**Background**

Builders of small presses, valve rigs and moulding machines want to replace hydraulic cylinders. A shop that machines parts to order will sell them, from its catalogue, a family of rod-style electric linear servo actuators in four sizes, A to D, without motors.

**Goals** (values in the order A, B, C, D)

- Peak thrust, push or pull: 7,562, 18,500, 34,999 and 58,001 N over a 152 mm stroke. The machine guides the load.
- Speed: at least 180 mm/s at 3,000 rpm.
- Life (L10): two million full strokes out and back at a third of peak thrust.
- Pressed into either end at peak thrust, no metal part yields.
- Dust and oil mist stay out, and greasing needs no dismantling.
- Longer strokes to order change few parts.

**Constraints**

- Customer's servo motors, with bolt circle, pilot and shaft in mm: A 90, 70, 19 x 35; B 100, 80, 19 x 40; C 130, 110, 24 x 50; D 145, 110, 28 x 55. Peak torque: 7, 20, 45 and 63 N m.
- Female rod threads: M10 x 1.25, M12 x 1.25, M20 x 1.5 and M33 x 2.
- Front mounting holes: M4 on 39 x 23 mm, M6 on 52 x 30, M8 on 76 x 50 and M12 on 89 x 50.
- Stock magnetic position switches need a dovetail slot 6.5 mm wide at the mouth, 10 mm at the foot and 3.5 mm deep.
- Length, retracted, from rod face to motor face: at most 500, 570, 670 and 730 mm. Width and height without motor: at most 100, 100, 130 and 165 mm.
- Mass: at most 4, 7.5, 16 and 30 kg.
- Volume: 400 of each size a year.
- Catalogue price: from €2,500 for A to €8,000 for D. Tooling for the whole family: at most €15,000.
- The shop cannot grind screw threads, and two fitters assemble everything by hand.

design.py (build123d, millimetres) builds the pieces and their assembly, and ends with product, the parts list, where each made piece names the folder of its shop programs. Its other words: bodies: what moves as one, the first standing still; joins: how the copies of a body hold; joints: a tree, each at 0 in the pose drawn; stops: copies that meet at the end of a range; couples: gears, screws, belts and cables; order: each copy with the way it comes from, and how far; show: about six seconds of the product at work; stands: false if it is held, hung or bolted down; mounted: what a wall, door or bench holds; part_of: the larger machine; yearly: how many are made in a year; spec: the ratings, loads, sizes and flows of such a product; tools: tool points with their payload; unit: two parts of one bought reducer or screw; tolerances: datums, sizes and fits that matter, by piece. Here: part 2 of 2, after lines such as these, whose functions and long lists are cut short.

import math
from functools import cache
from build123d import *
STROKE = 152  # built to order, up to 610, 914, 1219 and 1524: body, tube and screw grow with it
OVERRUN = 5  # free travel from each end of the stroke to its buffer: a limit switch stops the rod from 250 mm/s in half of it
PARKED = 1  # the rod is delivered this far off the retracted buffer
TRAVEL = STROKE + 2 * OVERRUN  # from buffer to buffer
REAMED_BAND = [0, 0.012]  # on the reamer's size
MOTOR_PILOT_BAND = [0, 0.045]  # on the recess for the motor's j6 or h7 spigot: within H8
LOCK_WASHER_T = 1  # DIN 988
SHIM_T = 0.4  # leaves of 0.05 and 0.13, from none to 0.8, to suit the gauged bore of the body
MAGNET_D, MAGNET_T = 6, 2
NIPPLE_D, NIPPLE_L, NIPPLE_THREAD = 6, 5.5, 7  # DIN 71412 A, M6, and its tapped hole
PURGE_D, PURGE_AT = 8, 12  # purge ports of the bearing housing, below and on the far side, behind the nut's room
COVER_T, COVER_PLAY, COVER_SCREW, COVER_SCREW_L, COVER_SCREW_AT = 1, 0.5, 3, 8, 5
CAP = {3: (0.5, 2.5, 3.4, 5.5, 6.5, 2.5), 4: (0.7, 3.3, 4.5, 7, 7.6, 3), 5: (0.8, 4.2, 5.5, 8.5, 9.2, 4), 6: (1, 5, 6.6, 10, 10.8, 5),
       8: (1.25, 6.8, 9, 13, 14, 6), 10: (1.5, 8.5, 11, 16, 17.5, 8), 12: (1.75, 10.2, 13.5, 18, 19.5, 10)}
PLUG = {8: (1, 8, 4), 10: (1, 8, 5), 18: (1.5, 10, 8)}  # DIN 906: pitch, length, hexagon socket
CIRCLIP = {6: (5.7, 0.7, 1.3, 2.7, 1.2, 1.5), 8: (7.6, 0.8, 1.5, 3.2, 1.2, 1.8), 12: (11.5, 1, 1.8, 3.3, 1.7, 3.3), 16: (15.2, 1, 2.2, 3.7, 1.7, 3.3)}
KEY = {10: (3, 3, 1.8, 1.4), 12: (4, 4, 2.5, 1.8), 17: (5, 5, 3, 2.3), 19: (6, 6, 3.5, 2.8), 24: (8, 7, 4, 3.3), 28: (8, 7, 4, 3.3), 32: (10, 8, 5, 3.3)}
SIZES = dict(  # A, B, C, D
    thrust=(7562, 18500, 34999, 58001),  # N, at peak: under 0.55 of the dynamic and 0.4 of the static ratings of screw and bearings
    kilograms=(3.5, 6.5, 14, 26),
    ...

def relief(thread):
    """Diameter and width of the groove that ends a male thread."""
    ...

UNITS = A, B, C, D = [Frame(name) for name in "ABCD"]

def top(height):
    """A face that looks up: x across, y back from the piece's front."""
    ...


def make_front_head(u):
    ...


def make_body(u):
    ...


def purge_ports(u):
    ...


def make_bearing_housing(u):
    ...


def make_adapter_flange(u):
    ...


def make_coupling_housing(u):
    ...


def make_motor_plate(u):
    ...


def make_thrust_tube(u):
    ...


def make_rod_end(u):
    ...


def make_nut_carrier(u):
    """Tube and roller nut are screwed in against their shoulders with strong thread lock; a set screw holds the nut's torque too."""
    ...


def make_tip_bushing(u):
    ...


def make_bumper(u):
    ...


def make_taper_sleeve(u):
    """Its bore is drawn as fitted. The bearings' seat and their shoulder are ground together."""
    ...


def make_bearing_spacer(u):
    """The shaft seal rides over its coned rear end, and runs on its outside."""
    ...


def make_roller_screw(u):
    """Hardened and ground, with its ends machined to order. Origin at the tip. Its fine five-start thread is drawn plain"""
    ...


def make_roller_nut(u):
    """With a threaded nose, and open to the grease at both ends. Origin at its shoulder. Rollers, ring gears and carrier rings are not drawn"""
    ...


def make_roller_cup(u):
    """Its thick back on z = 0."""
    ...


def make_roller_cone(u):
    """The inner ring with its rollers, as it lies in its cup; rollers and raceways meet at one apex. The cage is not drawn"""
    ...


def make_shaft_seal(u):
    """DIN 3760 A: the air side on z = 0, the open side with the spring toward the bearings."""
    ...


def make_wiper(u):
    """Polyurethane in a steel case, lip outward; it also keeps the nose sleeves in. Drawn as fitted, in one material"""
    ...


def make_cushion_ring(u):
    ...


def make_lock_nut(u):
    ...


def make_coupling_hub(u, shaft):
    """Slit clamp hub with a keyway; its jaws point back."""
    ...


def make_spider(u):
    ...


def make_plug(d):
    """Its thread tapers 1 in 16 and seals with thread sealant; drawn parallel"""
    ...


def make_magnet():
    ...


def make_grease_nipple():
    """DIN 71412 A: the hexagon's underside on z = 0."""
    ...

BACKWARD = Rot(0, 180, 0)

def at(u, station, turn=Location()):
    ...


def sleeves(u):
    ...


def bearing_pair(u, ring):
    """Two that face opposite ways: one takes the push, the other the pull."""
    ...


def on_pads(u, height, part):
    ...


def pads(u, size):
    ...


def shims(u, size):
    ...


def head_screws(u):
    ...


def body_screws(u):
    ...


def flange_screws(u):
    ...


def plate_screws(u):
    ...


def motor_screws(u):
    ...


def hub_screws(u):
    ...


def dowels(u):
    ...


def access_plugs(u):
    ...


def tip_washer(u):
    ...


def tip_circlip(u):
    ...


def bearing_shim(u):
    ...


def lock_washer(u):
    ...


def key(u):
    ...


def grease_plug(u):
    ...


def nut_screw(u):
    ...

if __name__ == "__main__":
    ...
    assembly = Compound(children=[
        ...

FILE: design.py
        at(B, B.s_adapter) * make_adapter_flange(B),  # Adapter flange B-1
        at(B, B.s_seal) * make_shaft_seal(B),  # Shaft seal B-1
        *flange_screws(B),  # Flange screw B
        *dowels(B),  # Dowel B
        at(B, B.s_case) * make_coupling_housing(B),  # Coupling housing B-1
        at(B, B.s_plate) * make_motor_plate(B),  # Motor plate B-1
        *plate_screws(B),  # Plate screw B
        *access_plugs(B),  # Access plug B
        *motor_screws(B),  # Motor screw B
        at(B, B.s_tip) * make_roller_screw(B),  # Roller screw B-1
        at(B, B.s_bushing) * make_tip_bushing(B),  # Tip bushing B-1
        at(B, B.s_bumper) * make_bumper(B),  # Bumper B-1
        tip_washer(B),  # Tip washer B-1
        tip_circlip(B),  # Tip circlip B-1
        at(B, B.s_taper) * make_taper_sleeve(B),  # Taper sleeve B-1
        at(B, B.s_spacer) * make_bearing_spacer(B),  # Bearing spacer B-1
        lock_washer(B),  # Lock washer B-1
        at(B, B.s_lock_nut) * make_lock_nut(B),  # Lock nut B-1
        key(B),  # Key B-1
        at(B, B.s_hub) * make_coupling_hub(B, B.shaft_d),  # Screw hub B-1
        at(B, B.s_spider) * make_spider(B),  # Spider B-1
        at(B, B.s_coupling_end, BACKWARD) * make_coupling_hub(B, B.motor_shaft),  # Motor hub B-1
        *hub_screws(B),  # Hub screw B
        at(B, B.s_nut) * make_roller_nut(B),  # Roller nut B-1
        at(B, B.s_carrier) * make_nut_carrier(B),  # Nut carrier B-1
        nut_screw(B),  # Nut set screw B-1
        *shims(B, B),  # Pad shim B
        *pads(B, B),  # Guide pad B
        at(B, -B.tube_out) * make_thrust_tube(B),  # Thrust tube B-1
        at(B, B.s_carrier - B.cushion / 2) * make_cushion_ring(B),  # Cushion ring B-1
        at(B, B.s_rod_end) * make_rod_end(B),  # Rod end B-1
        grease_plug(B),  # Grease plug B-1
        at(C, 0) * make_front_head(C),  # Front head C-1
        at(C, C.wiper_sunk) * make_wiper(C),  # Wiper C-1
        *sleeves(C),  # Nose sleeve C
        *head_screws(C),  # Head screw C
        at(C, C.s_body) * make_body(C),  # Body C-1
        *body_screws(C),  # Body screw C
        at(C, C.s_housing) * make_bearing_housing(C),  # Bearing housing C-1
        *bearing_pair(C, make_roller_cup),  # Thrust bearing outer ring C
        *bearing_pair(C, make_roller_cone),  # Thrust bearing inner ring C
        bearing_shim(C),  # Bearing shim C-1
        at(C, C.s_adapter) * make_adapter_flange(C),  # Adapter flange C-1
        at(C, C.s_seal) * make_shaft_seal(C),  # Shaft seal C-1
        *flange_screws(C),  # Flange screw C
        *dowels(C),  # Dowel C
        at(C, C.s_case) * make_coupling_housing(C),  # Coupling housing C-1
        at(C, C.s_plate) * make_motor_plate(C),  # Motor plate C-1
        *plate_screws(C),  # Plate screw C
        *access_plugs(C),  # Access plug C
        *motor_screws(C),  # Motor screw C
        at(C, C.s_tip) * make_roller_screw(C),  # Roller screw C-1
        at(C, C.s_bushing) * make_tip_bushing(C),  # Tip bushing C-1
        at(C, C.s_bumper) * make_bumper(C),  # Bumper C-1
        tip_washer(C),  # Tip washer C-1
        tip_circlip(C),  # Tip circlip C-1
        at(C, C.s_taper) * make_taper_sleeve(C),  # Taper sleeve C-1
        at(C, C.s_spacer) * make_bearing_spacer(C),  # Bearing spacer C-1
        lock_washer(C),  # Lock washer C-1
        at(C, C.s_lock_nut) * make_lock_nut(C),  # Lock nut C-1
        key(C),  # Key C-1
        at(C, C.s_hub) * make_coupling_hub(C, C.shaft_d),  # Screw hub C-1
        at(C, C.s_spider) * make_spider(C),  # Spider C-1
        at(C, C.s_coupling_end, BACKWARD) * make_coupling_hub(C, C.motor_shaft),  # Motor hub C-1
        *hub_screws(C),  # Hub screw C
        at(C, C.s_nut) * make_roller_nut(C),  # Roller nut C-1
        at(C, C.s_carrier) * make_nut_carrier(C),  # Nut carrier C-1
        nut_screw(C),  # Nut set screw C-1
        at(C, -C.tube_out) * make_thrust_tube(C),  # Thrust tube C-1
        at(C, C.s_carrier - C.cushion / 2) * make_cushion_ring(C),  # Cushion ring C-1
        at(C, C.s_rod_end) * make_rod_end(C),  # Rod end C-1
        grease_plug(C),  # Grease plug C-1
        at(D, 0) * make_front_head(D),  # Front head D-1
        at(D, D.wiper_sunk) * make_wiper(D),  # Wiper D-1
        *sleeves(D),  # Nose sleeve D
        *head_screws(D),  # Head screw D
        at(D, D.s_body) * make_body(D),  # Body D-1
        *body_screws(D),  # Body screw D
        at(D, D.s_housing) * make_bearing_housing(D),  # Bearing housing D-1
        *bearing_pair(D, make_roller_cup),  # Thrust bearing outer ring D
        *bearing_pair(D, make_roller_cone),  # Thrust bearing inner ring D
        bearing_shim(D),  # Bearing shim D-1
        at(D, D.s_adapter) * make_adapter_flange(D),  # Adapter flange D-1
        at(D, D.s_seal) * make_shaft_seal(D),  # Shaft seal D-1
        *flange_screws(D),  # Flange screw D
        *dowels(D),  # Dowel D
        at(D, D.s_case) * make_coupling_housing(D),  # Coupling housing D-1
        at(D, D.s_plate) * make_motor_plate(D),  # Motor plate D-1
        *plate_screws(D),  # Plate screw D
        *access_plugs(D),  # Access plug D
        *motor_screws(D),  # Motor screw D
        at(D, D.s_tip) * make_roller_screw(D),  # Roller screw D-1
        at(D, D.s_bushing) * make_tip_bushing(D),  # Tip bushing D-1
        at(D, D.s_bumper) * make_bumper(D),  # Bumper D-1
        tip_washer(D),  # Tip washer D-1
        tip_circlip(D),  # Tip circlip D-1
        at(D, D.s_taper) * make_taper_sleeve(D),  # Taper sleeve D-1
        at(D, D.s_spacer) * make_bearing_spacer(D),  # Bearing spacer D-1
        lock_washer(D),  # Lock washer D-1
        at(D, D.s_lock_nut) * make_lock_nut(D),  # Lock nut D-1
        key(D),  # Key D-1
        at(D, D.s_hub) * make_coupling_hub(D, D.shaft_d),  # Screw hub D-1
        at(D, D.s_spider) * make_spider(D),  # Spider D-1
        at(D, D.s_coupling_end, BACKWARD) * make_coupling_hub(D, D.motor_shaft),  # Motor hub D-1
        *hub_screws(D),  # Hub screw D
        at(D, D.s_nut) * make_roller_nut(D),  # Roller nut D-1
        at(D, D.s_carrier) * make_nut_carrier(D),  # Nut carrier D-1
        nut_screw(D),  # Nut set screw D-1
        at(D, -D.tube_out) * make_thrust_tube(D),  # Thrust tube D-1
        at(D, D.s_carrier - D.cushion / 2) * make_cushion_ring(D),  # Cushion ring D-1
        at(D, D.s_rod_end) * make_rod_end(D),  # Rod end D-1
        grease_plug(D),  # Grease plug D-1
        *(shims(C, C) + shims(D, C)),  # Pad shim CD
        *(pads(C, C) + pads(D, C)),  # Guide pad CD
        *[magnet for u in UNITS for magnet in on_pads(u, SHIM_T, make_magnet())],  # Magnet
        *[at(u, u.s_housing, port) * make_plug(PURGE_D) for u in UNITS for port in purge_ports(u)],  # Purge plug
        *[at(u, u.s_rod_end + u.rod_end_l / 2, top(u.nipple_seat).location) * make_grease_nipple() for u in UNITS],  # Grease nipple
    ])


# The product

BLACK, GREY = "#2f3437 anodised aluminium", "#46454b anodised aluminium"
FROM_FRONT, FROM_REAR, FROM_TOP, FROM_CORNER = [0, -1, 0], [0, 1, 0], [0, 0, 1], [1, 0, 1]
PAD_WAYS = [[0, 0, 1], [-1, 0, 0], [0, 0, -1], [1, 0, 0]]
PURGE_WAYS = [[0, 0, -1], [1, 0, 0]]


def thread(male, d, pitch, start, end):
    return {"male": male, "d": d, "pitch": pitch, "from": [0, 0, -start], "to": [0, 0, -end]}


def plug_entry(d):
    pitch, length, socket = PLUG[d]
    return {"bought": f"taper screw plug DIN906 M{d}x{pitch}, steel, hexagon socket {socket}", "material": "mild steel S235", "finish": "blackened steel",
            "threads": [thread(True, d, pitch, 0, length)]}


def pieces_of(u):
    def made(name, material, finish, **more):
        return {f"{name} {u.name}": {"folder": f"{name} {u.name}".lower().replace(" ", "_"), "material": material, "finish": finish, **more}}

    def bought(name, what, **more):
        return {f"{name} {u.name}": {"bought": what, **more}}

    def screw(name, d, length):
        return bought(name, f"ISO4762 M{d}x{length}", finish="blackened steel")

    alloy, acetal = "aluminium 6061-T6", "acetal (POM)"
    roller_screw = f"planetary roller screw and nut {u.screw_d} x {u.lead}, threaded nose, machined ends, {u.screw_rating[0]} kN dynamic, {u.screw_rating[1]} kN static"
    bearing = "{} {}, {} x {} x {}, axial {} kN dynamic, {} kN static".format(
        "angular contact thrust ball bearing" if u is A else "taper roller bearing", u.bearing_code, *u.bearing, *u.bearing_rating)
    coupling = f"backlash-free jaw coupling {u.coupling_d}, clamp hubs {u.shaft_d} and {u.motor_shaft} with keyways"
    hub_x, hub_s = u.hub_screw_at
    hub_thread = [{"male": False, "d": u.hub_screw[0], "pitch": CAP[u.hub_screw[0]][0], "from": [hub_x, -1, -hub_s], "to": [hub_x, -u.hub_screw[1], -hub_s]}]
    groove, ring_t = CIRCLIP[u.tip_d][:2]
    lock_from = u.s_taper + u.taper_l - u.s_tip
    pieces = {
        **made("Front head", alloy, BLACK),
        **made("Body", "aluminium 6063-T6", GREY),
        **made("Bearing housing", alloy, BLACK),
        **made("Adapter flange", alloy, BLACK if u is D else GREY),
        **made("Thrust tube", "alloy steel 42CrMo4", "blackened steel", threads=[
            thread(True, *u.tube_thread[:2], u.tube_l - u.tube_thread[2] + relief(u.tube_thread)[1], u.tube_l), thread(False, *u.shank_thread[:2], 0, u.shank_thread[2])]),
        **made("Rod end", "steel C45", "zinc steel", threads=[
            thread(True, *u.shank_thread[:2], u.rod_end_l + relief(u.shank_thread)[1], u.rod_end_l + u.shank_thread[2]), thread(False, *u.rod_thread[:2], 0, u.rod_thread[2])]),
        **made("Nut carrier", "aluminium 7075-T6", "aluminium", threads=[
            thread(False, *u.tube_thread[:2], 0, u.tube_thread[2]), thread(False, *u.nose_thread[:2], u.carrier_l - u.nose_thread[2], u.carrier_l)]),
        **made("Nose sleeve", acetal, "white plastic"),
        **made("Tip bushing", acetal, "white plastic"),
        **made("Bumper", "TPU", "#c98a2b plastic"),
        **made("Taper sleeve", "alloy steel 42CrMo4", "ground steel"),
        **made("Bearing spacer", "alloy steel 42CrMo4", "ground steel"),
        **bought("Roller screw", roller_screw, material="bearing steel", finish="bright steel", threads=[
            thread(True, *u.lock_thread, lock_from, u.s_lock_nut + u.lock_nut[1] + 2 - u.s_tip)]),
        **bought("Roller nut", roller_screw, material="bearing steel", finish="grey steel", threads=[thread(True, *u.nose_thread[:2], -u.nose_thread[2], 0)]),
        **bought("Thrust bearing outer ring", bearing, material="bearing steel 100Cr6", finish="ground steel"),
        **bought("Thrust bearing inner ring", bearing, material="bearing steel 100Cr6", finish="ground steel"),
        **bought("Bearing shim", f"shim ring {u.bearing_shim_bore} x {u.bearing[1]} x {u.bearing_shim_t}, steel, DIN 988", material="steel", finish="steel"),
        **bought("Shaft seal", "rotary shaft seal {} x {} x {}, type A, nbr".format(*u.seal), material="rubber NBR", finish="black rubber"),
        **bought("Wiper", f"cased rod wiper {u.tube_d} x {u.wiper_d} x {u.wiper_w}, polyurethane", material="TPU", finish="black rubber"),
        **bought("Cushion ring", f"ORING {u.cushion_bore}x{u.cushion}"),
        **bought("Tip washer", f"ISO7089 M{u.tip_d}"),
        **bought("Tip circlip", f"shaft circlip DIN 471 {u.tip_d} x {ring_t}, groove {groove} x {ring_t + 0.1:g}", material="spring steel", finish="blackened spring steel", flexible=True),
        **bought("Lock washer", f"shim ring {u.lock_thread[0]} x {u.lock_washer_d} x {LOCK_WASHER_T}, steel, DIN 988", material="steel", finish="steel"),
        **bought("Lock nut", "slotted precision lock nut M{}x{}, thread lock, tightened to {} N m".format(*u.lock_thread, u.lock_torque), material="steel", finish="blackened steel", threads=[
            thread(False, *u.lock_thread, 0, u.lock_nut[1])]),
        **bought("Key", "parallel key DIN6885 A {} x {} x {}, steel C45".format(*KEY[u.shaft_d][:2], u.key_l), material="steel C45", finish="bright steel"),
        **bought("Screw hub", coupling, material="aluminium", finish="aluminium", threads=hub_thread),
        **bought("Motor hub", coupling, material="aluminium", finish="aluminium", threads=hub_thread),
        **bought("Spider", coupling, material="TPU", finish="red plastic"),
        **bought("Dowel", "hardened dowel pin {} m6 x {}, steel, ISO 8734".format(*u.dowel), material="hardened steel, 60 HRC", finish="ground steel"),
        **bought("Grease plug", "ISO4026 M{}x{}".format(*u.grease_plug), finish="zinc steel"),
        **bought("Nut set screw", "ISO4026 M{}x{}".format(*u.nut_screw), finish="blackened steel"),
        **screw("Head screw", u.port_screw, u.head_screw_l),
        **screw("Body screw", u.port_screw, u.body_screw_l),
        **screw("Flange screw", u.flange_screw, u.flange_screw_l),
        **screw("Motor screw", u.motor_screw, u.motor_screw_l),
        **screw("Hub screw", *u.hub_screw),
        f"Access plug {u.name}": plug_entry(u.access_plug),
    }
    if u is A:
        pieces |= {**made("Motor block", alloy, BLACK), **made("Access cover", "stainless steel 304", "stainless steel"),
                   **made("Cover clamp", "stainless steel 304", "stainless steel"), **screw("Cover screw", COVER_SCREW, COVER_SCREW_L)}
    else:
        pieces |= {**made("Coupling housing", alloy, BLACK if u is C else GREY), **made("Motor plate", alloy, GREY if u is C else BLACK),
                   **screw("Plate screw", u.plate_screw, u.plate_screw_l)}
    if u is B:
        pieces |= made("Body plate", alloy, BLACK)
    size = pad_size(u)
    pieces[f"Guide pad {size}"] = {"folder": f"guide_pad_{size.lower()}", "material": acetal, "finish": "white plastic"}
    pieces[f"Pad shim {size}"] = {"bought": "shim pack {} x {} x {}, leaves of 0.05 and 0.13, cut to order".format(*u.shim, SHIM_T), "material": "steel", "finish": "steel"}
    return pieces


def pad_size(u):
    return u.name if u.name in "AB" else "CD"


class Copies:
    """The names of one unit's copies."""

    def __init__(self, u):
        first = 4 * (u is D)
        self.name = u.name
        self.pads = [f"Guide pad {pad_size(u)}-{first + k}" for k in range(1, 5)]
        self.shims = [f"Pad shim {pad_size(u)}-{first + k}" for k in range(1, 5)]
        self.magnets = [f"Magnet-{4 * u.index + k}" for k in range(1, 5)]
        self.purge_plugs = [f"Purge plug-{2 * u.index + k}" for k in (1, 2)]
        self.nipple = f"Grease nipple-{u.index + 1}"

    def __call__(self, piece, k=1):
        return f"{piece} {self.name}-{k}"

    def all(self, piece, count=4):
        return [self(piece, k) for k in range(1, count + 1)]


def bodies_of(u):
    c = Copies(u)
    turning = ("Roller screw", "Tip bushing", "Bumper", "Tip washer", "Tip circlip", "Taper sleeve", "Bearing spacer", "Lock washer", "Lock nut", "Key", "Screw hub", "Spider", "Motor hub")
    sliding = ("Roller nut", "Nut carrier", "Nut set screw", "Thrust tube", "Cushion ring", "Rod end", "Grease plug")
    return {f"rod {u.name}": [*map(c, sliding), *c.pads, *c.shims, *c.magnets, c.nipple],
            f"screw {u.name}": [*map(c, turning), *c.all("Thrust bearing inner ring", 2), *c.all("Hub screw", 2)]}


def joins_of(u):
    c = Copies(u)
    pressed = [(c("Wiper"), c("Front head")), (c("Shaft seal"), c("Adapter flange")),
               (c("Cushion ring"), c("Thrust tube")),  # it is only stretched over the tube
               (c("Taper sleeve"), c("Roller screw"))]  # the lock nut draws it up the taper, against the shoulder
    pressed += [(sleeve, c("Front head")) for sleeve in c.all("Nose sleeve", 2)]
    pressed += [(ring, c("Taper sleeve")) for ring in c.all("Thrust bearing inner ring", 2)]
    pressed += zip(c.magnets, c.pads)
    pressed += [(dowel, c("Motor block" if u is A else "Coupling housing")) for dowel in c.all("Dowel", 2 if u is A else 4)]
    return [[*pair, "press"] for pair in pressed] + [[c("Screw hub"), c("Roller screw"), "clamp"]]


def order_of(u):
    c = Copies(u)

    def put(what, way=None, travel=0):
        return {"put": what if isinstance(what, list) else [what]} | ({"from": way, "travel": travel} if way else {})

    def group(name, *steps):
        return {"group": f"{name} {u.name}", "steps": list(steps)}

    def built(name):
        return f"@{name} {u.name}"

    def bearing(k):
        return [c("Thrust bearing outer ring", k), c("Thrust bearing inner ring", k)]

    # The lock nut is tightened while the screw's flats are still bare, and the shim packs are made up to the body's gauged bore.
    case = c("Motor block" if u is A else "Coupling housing")
    steps = [
        group("bearings", put(c("Taper sleeve")), put(bearing(1), FROM_REAR, u.taper_l), put(bearing(2), FROM_REAR, u.taper_l)),
        group("bearing housing", put(c("Bearing housing")), put(built("bearings"), FROM_REAR, u.housing_l),
              *[put(plug, way, 20) for plug, way in zip(c.purge_plugs, PURGE_WAYS)], *[put(c("Body plate"), FROM_FRONT, 20)] * (u is B)),
        group("drive", put([c("Roller screw"), c("Roller nut")]), put(c("Nut carrier"), FROM_FRONT, u.s_nut), put(c("Nut set screw"), FROM_CORNER, 30),
              put(built("bearing housing"), FROM_REAR, u.s_motor - u.s_body_end),
              *[put(c(piece), FROM_REAR, 110) for piece in ("Bearing spacer", "Lock washer", "Lock nut")],
              *[put(c(piece), FROM_FRONT, 60) for piece in ("Tip bushing", "Bumper", "Tip washer", "Tip circlip")],
              put(c("Thrust tube"), FROM_FRONT, u.tube_l + 10), put(c("Cushion ring"), FROM_FRONT, u.tube_l),
              *[put(part, way, 20) for parts in (c.shims, c.pads, c.magnets) for part, way in zip(parts, PAD_WAYS)]),
        group("adapter", put(c("Adapter flange")), put(c("Shaft seal"), FROM_FRONT, 20)),
        group("head", put(c("Front head")), *[put(c("Nose sleeve", k), FROM_FRONT, u.head_l + 10) for k in (2, 1)], put(c("Wiper"), FROM_FRONT, 20)),
        group("rod end", put(c("Rod end")), put(c("Grease plug"), FROM_FRONT, 10), put(c.nipple, FROM_TOP, 20)),
        group("coupling", put([c("Screw hub"), c("Spider"), c("Motor hub")])),
        group("case", put(case), put(c.all("Dowel", 2), FROM_FRONT, 30)),
        put(c("Body"), FROM_TOP, 160),
        put(built("drive"), FROM_REAR, u.s_body_end + 20), put(c("Bearing shim"), FROM_REAR, 110),
        put(built("adapter"), FROM_REAR, 110), put(c.all("Body screw"), FROM_REAR, u.body_screw_l + 20),
        put(built("head"), FROM_FRONT, u.head_l + 20), put(c.all("Head screw"), FROM_FRONT, u.head_screw_l + 10), put(built("rod end"), FROM_FRONT, 50),
        put(c("Key"), FROM_TOP, 20), put(built("coupling"), FROM_REAR, 60), put(c.all("Hub screw", 2), FROM_TOP, 60),
        put(built("case"), FROM_REAR, 170),
    ]
    steps += [{"put": [screw], "path": [[0, -u.flange_screw_l - u.flange_sink - 2, 0], [x, 0, y]]} for screw, (x, y) in zip(c.all("Flange screw"), u.flange_holes)]
    if u is A:
        steps += [put(c(piece), FROM_TOP, 30) for piece in ("Access cover", "Cover clamp", "Cover screw")] + [put(c("Access plug"), PURGE_WAYS[1], 20)]
    else:
        steps += [put(c.all("Dowel")[2:], FROM_REAR, 30), put(c("Motor plate"), FROM_REAR, 50), put(c.all("Plate screw"), FROM_REAR, 60),
                  put(c.all("Access plug", 2 + (u is C)), FROM_TOP, 20)]
    return steps + [put(c.all("Motor screw"), FROM_REAR, 40)]


def joints_of(u):
    centre = {"on": "frame", "at": [u.x, u.s_carrier, u.z], "axis": FROM_FRONT}
    return [{"name": f"stroke {u.name}", "type": "slide", "moves": f"rod {u.name}", **centre, "range": [-PARKED, TRAVEL - PARKED]},
            {"name": f"input {u.name}", "type": "hinge", "moves": f"screw {u.name}", **centre, "at": [u.x, u.s_bearing, u.z]}]


def stops_of(u):
    c = Copies(u)
    # The range ends at the buffers. Past them the roller nut meets the housing and the carrier the head
    return [{"joint": f"stroke {u.name}", "at": -PARKED, "between": [c("Rod end"), c("Bumper")]},
            {"joint": f"stroke {u.name}", "at": TRAVEL - PARKED, "between": [c("Cushion ring"), c("Front head")]}]


def tolerances_of(u):
    def held(face, register, places, *ends, motor_at=None):
        """Datums: the face that the piece seats on, and its bore. The reamed dowel holes at each end are held close to them."""
        holes = [{"at": [x, y, z], "size": REAMED_BAND, "position": 0.025} for z in ends for x, y in places]
        recess = [{"at": [0, -u.motor_pilot / 2, motor_at + u.motor_pilot_depth / 2], "size": MOTOR_PILOT_BAND}] if motor_at else []
        return {"general": "ISO 2768-mK", "datums": [[0, -u.case_w / 2 + 3, face], register], "features": holes + recess}

    front_bore, hole = [0, -u.case_bore / 2, -5], u.dowel_depth / 2
    entries = {f"Adapter flange {u.name}": held(-u.adapter_t, [0, -u.seal[1] / 2, 0], [u.dowel_hole], hole - u.adapter_t)}
    if u is A:
        return entries | {"Motor block A": held(0, front_bore, u.dowel_holes, -hole, motor_at=-u.case_l - u.plate_t)}
    return entries | {f"Coupling housing {u.name}": held(0, front_bore, u.dowel_holes, -hole, hole - u.case_l),
                      f"Motor plate {u.name}": held(0, front_bore, [u.dowel_hole], -hole, motor_at=-u.plate_t)}


def mates_of(u):
    c = Copies(u)
    return [[c("Rod end"), "M{}x{}".format(*u.rod_thread)], [c("Motor block" if u is A else "Motor plate"), f"PCD {u.motor_circle}"]]


def strokes(*shares):
    """Each rod at that share of its working stroke."""
    return {f"stroke {u.name}": OVERRUN - PARKED + share * STROKE for u, share in zip(UNITS, shares)}


# The units are sold without motor, brake, encoder, switches and cables: the motor hub takes the customer's servo shaft,
# and the magnets in the guide pads work switches that the customer clamps in the body's slots.
# Until then the motor screws and the motor hub's clamp screw are loose. At an efficiency of 0.8, top thrust takes 6, 15, 35 and 58 N m
# at the hub; servos with these flanges give up to 7, 20, 45 and 63 N m at peak. Top thrust is for pressing and seating, not for lasting use:
# held over every stroke, it gives the weaker of screw and bearing an L10 life of 42, 70, 55 and 31 km, and a third of it 27 times that or more.
# The screws run backward under load, so an upright unit needs a motor with a brake. A breather may replace one purge plug.
# All cap screws are 12.9; those at the body's ends are drawn to 4, 10, 17 and 33 kN.
product = {
    "name": "Heavy-duty electric linear actuators in four frame sizes, each a bare axis with roller screw, sold without motor",
    "yearly": 400,
    "pieces": {name: entry for u in UNITS for name, entry in pieces_of(u).items()} | {
        "Magnet": {"bought": f"MAGNET {MAGNET_D}x{MAGNET_T}"},
        "Purge plug": plug_entry(PURGE_D),
        "Grease nipple": {"bought": "grease nipple M6, DIN 71412 A, straight", "material": "zinc steel", "finish": "zinc steel", "grams": 3.1,
                          "threads": [thread(True, NIPPLE_D, 1, 0, NIPPLE_L)]}},
    "bodies": {"frame": []} | {name: copies for u in UNITS for name, copies in bodies_of(u).items()},
    "joins": [join for u in UNITS for join in joins_of(u)],
    "joints": [joint for u in UNITS for joint in joints_of(u)],
    "stops": [stop for u in UNITS for stop in stops_of(u)],
    "couples": [{"follows": f"input {u.name}", "drive": f"stroke {u.name}", "ratio": -360 / u.lead, "between": [f"Roller screw {u.name}-1", f"Roller nut {u.name}-1"], "unit": True} for u in UNITS],
    "order": [step for u in UNITS for step in order_of(u)],
    "show": [{"move": strokes(1, 0.75, 0.5, 0.25), "seconds": 1.5}, {"move": strokes(1, 1, 1, 1), "seconds": 1.5},
             {"move": strokes(0, 0.25, 0.5, 0.75), "seconds": 1.5}, {"move": strokes(0, 0, 0, 0), "seconds": 1.5}],
    "tools": [{"on": f"Rod end {u.name}-1", "at": [u.x, u.s_rod_end, u.z]} for u in UNITS],  # they carry no weight: the load has guides of its own
    "tolerances": {name: entry for u in UNITS for name, entry in tolerances_of(u).items()},
    "spec": {
        "grams": 1000 * sum(SIZES["kilograms"]),
        "size": [D.x + (A.plate_w + D.plate_w) / 2, None, D.plate_w],
        "loads": [{"on": f"Rod end {u.name}-1", "newtons": u.thrust, "way": FROM_REAR, "at": [u.x, u.s_rod_end, u.z]} for u in UNITS],
        "work": [{"drive": f"input {u.name}", "by": "motor", "out": f"stroke {u.name}", "travel": STROKE, "newtons": u.thrust} for u in UNITS],
        "mates": [mate for u in UNITS for mate in mates_of(u)]},
    "stands": False,
    "mounted": [f"Front head {u.name}-1" for u in UNITS],
    "part_of": "press, valve or moulding machine with its servo motor",
}
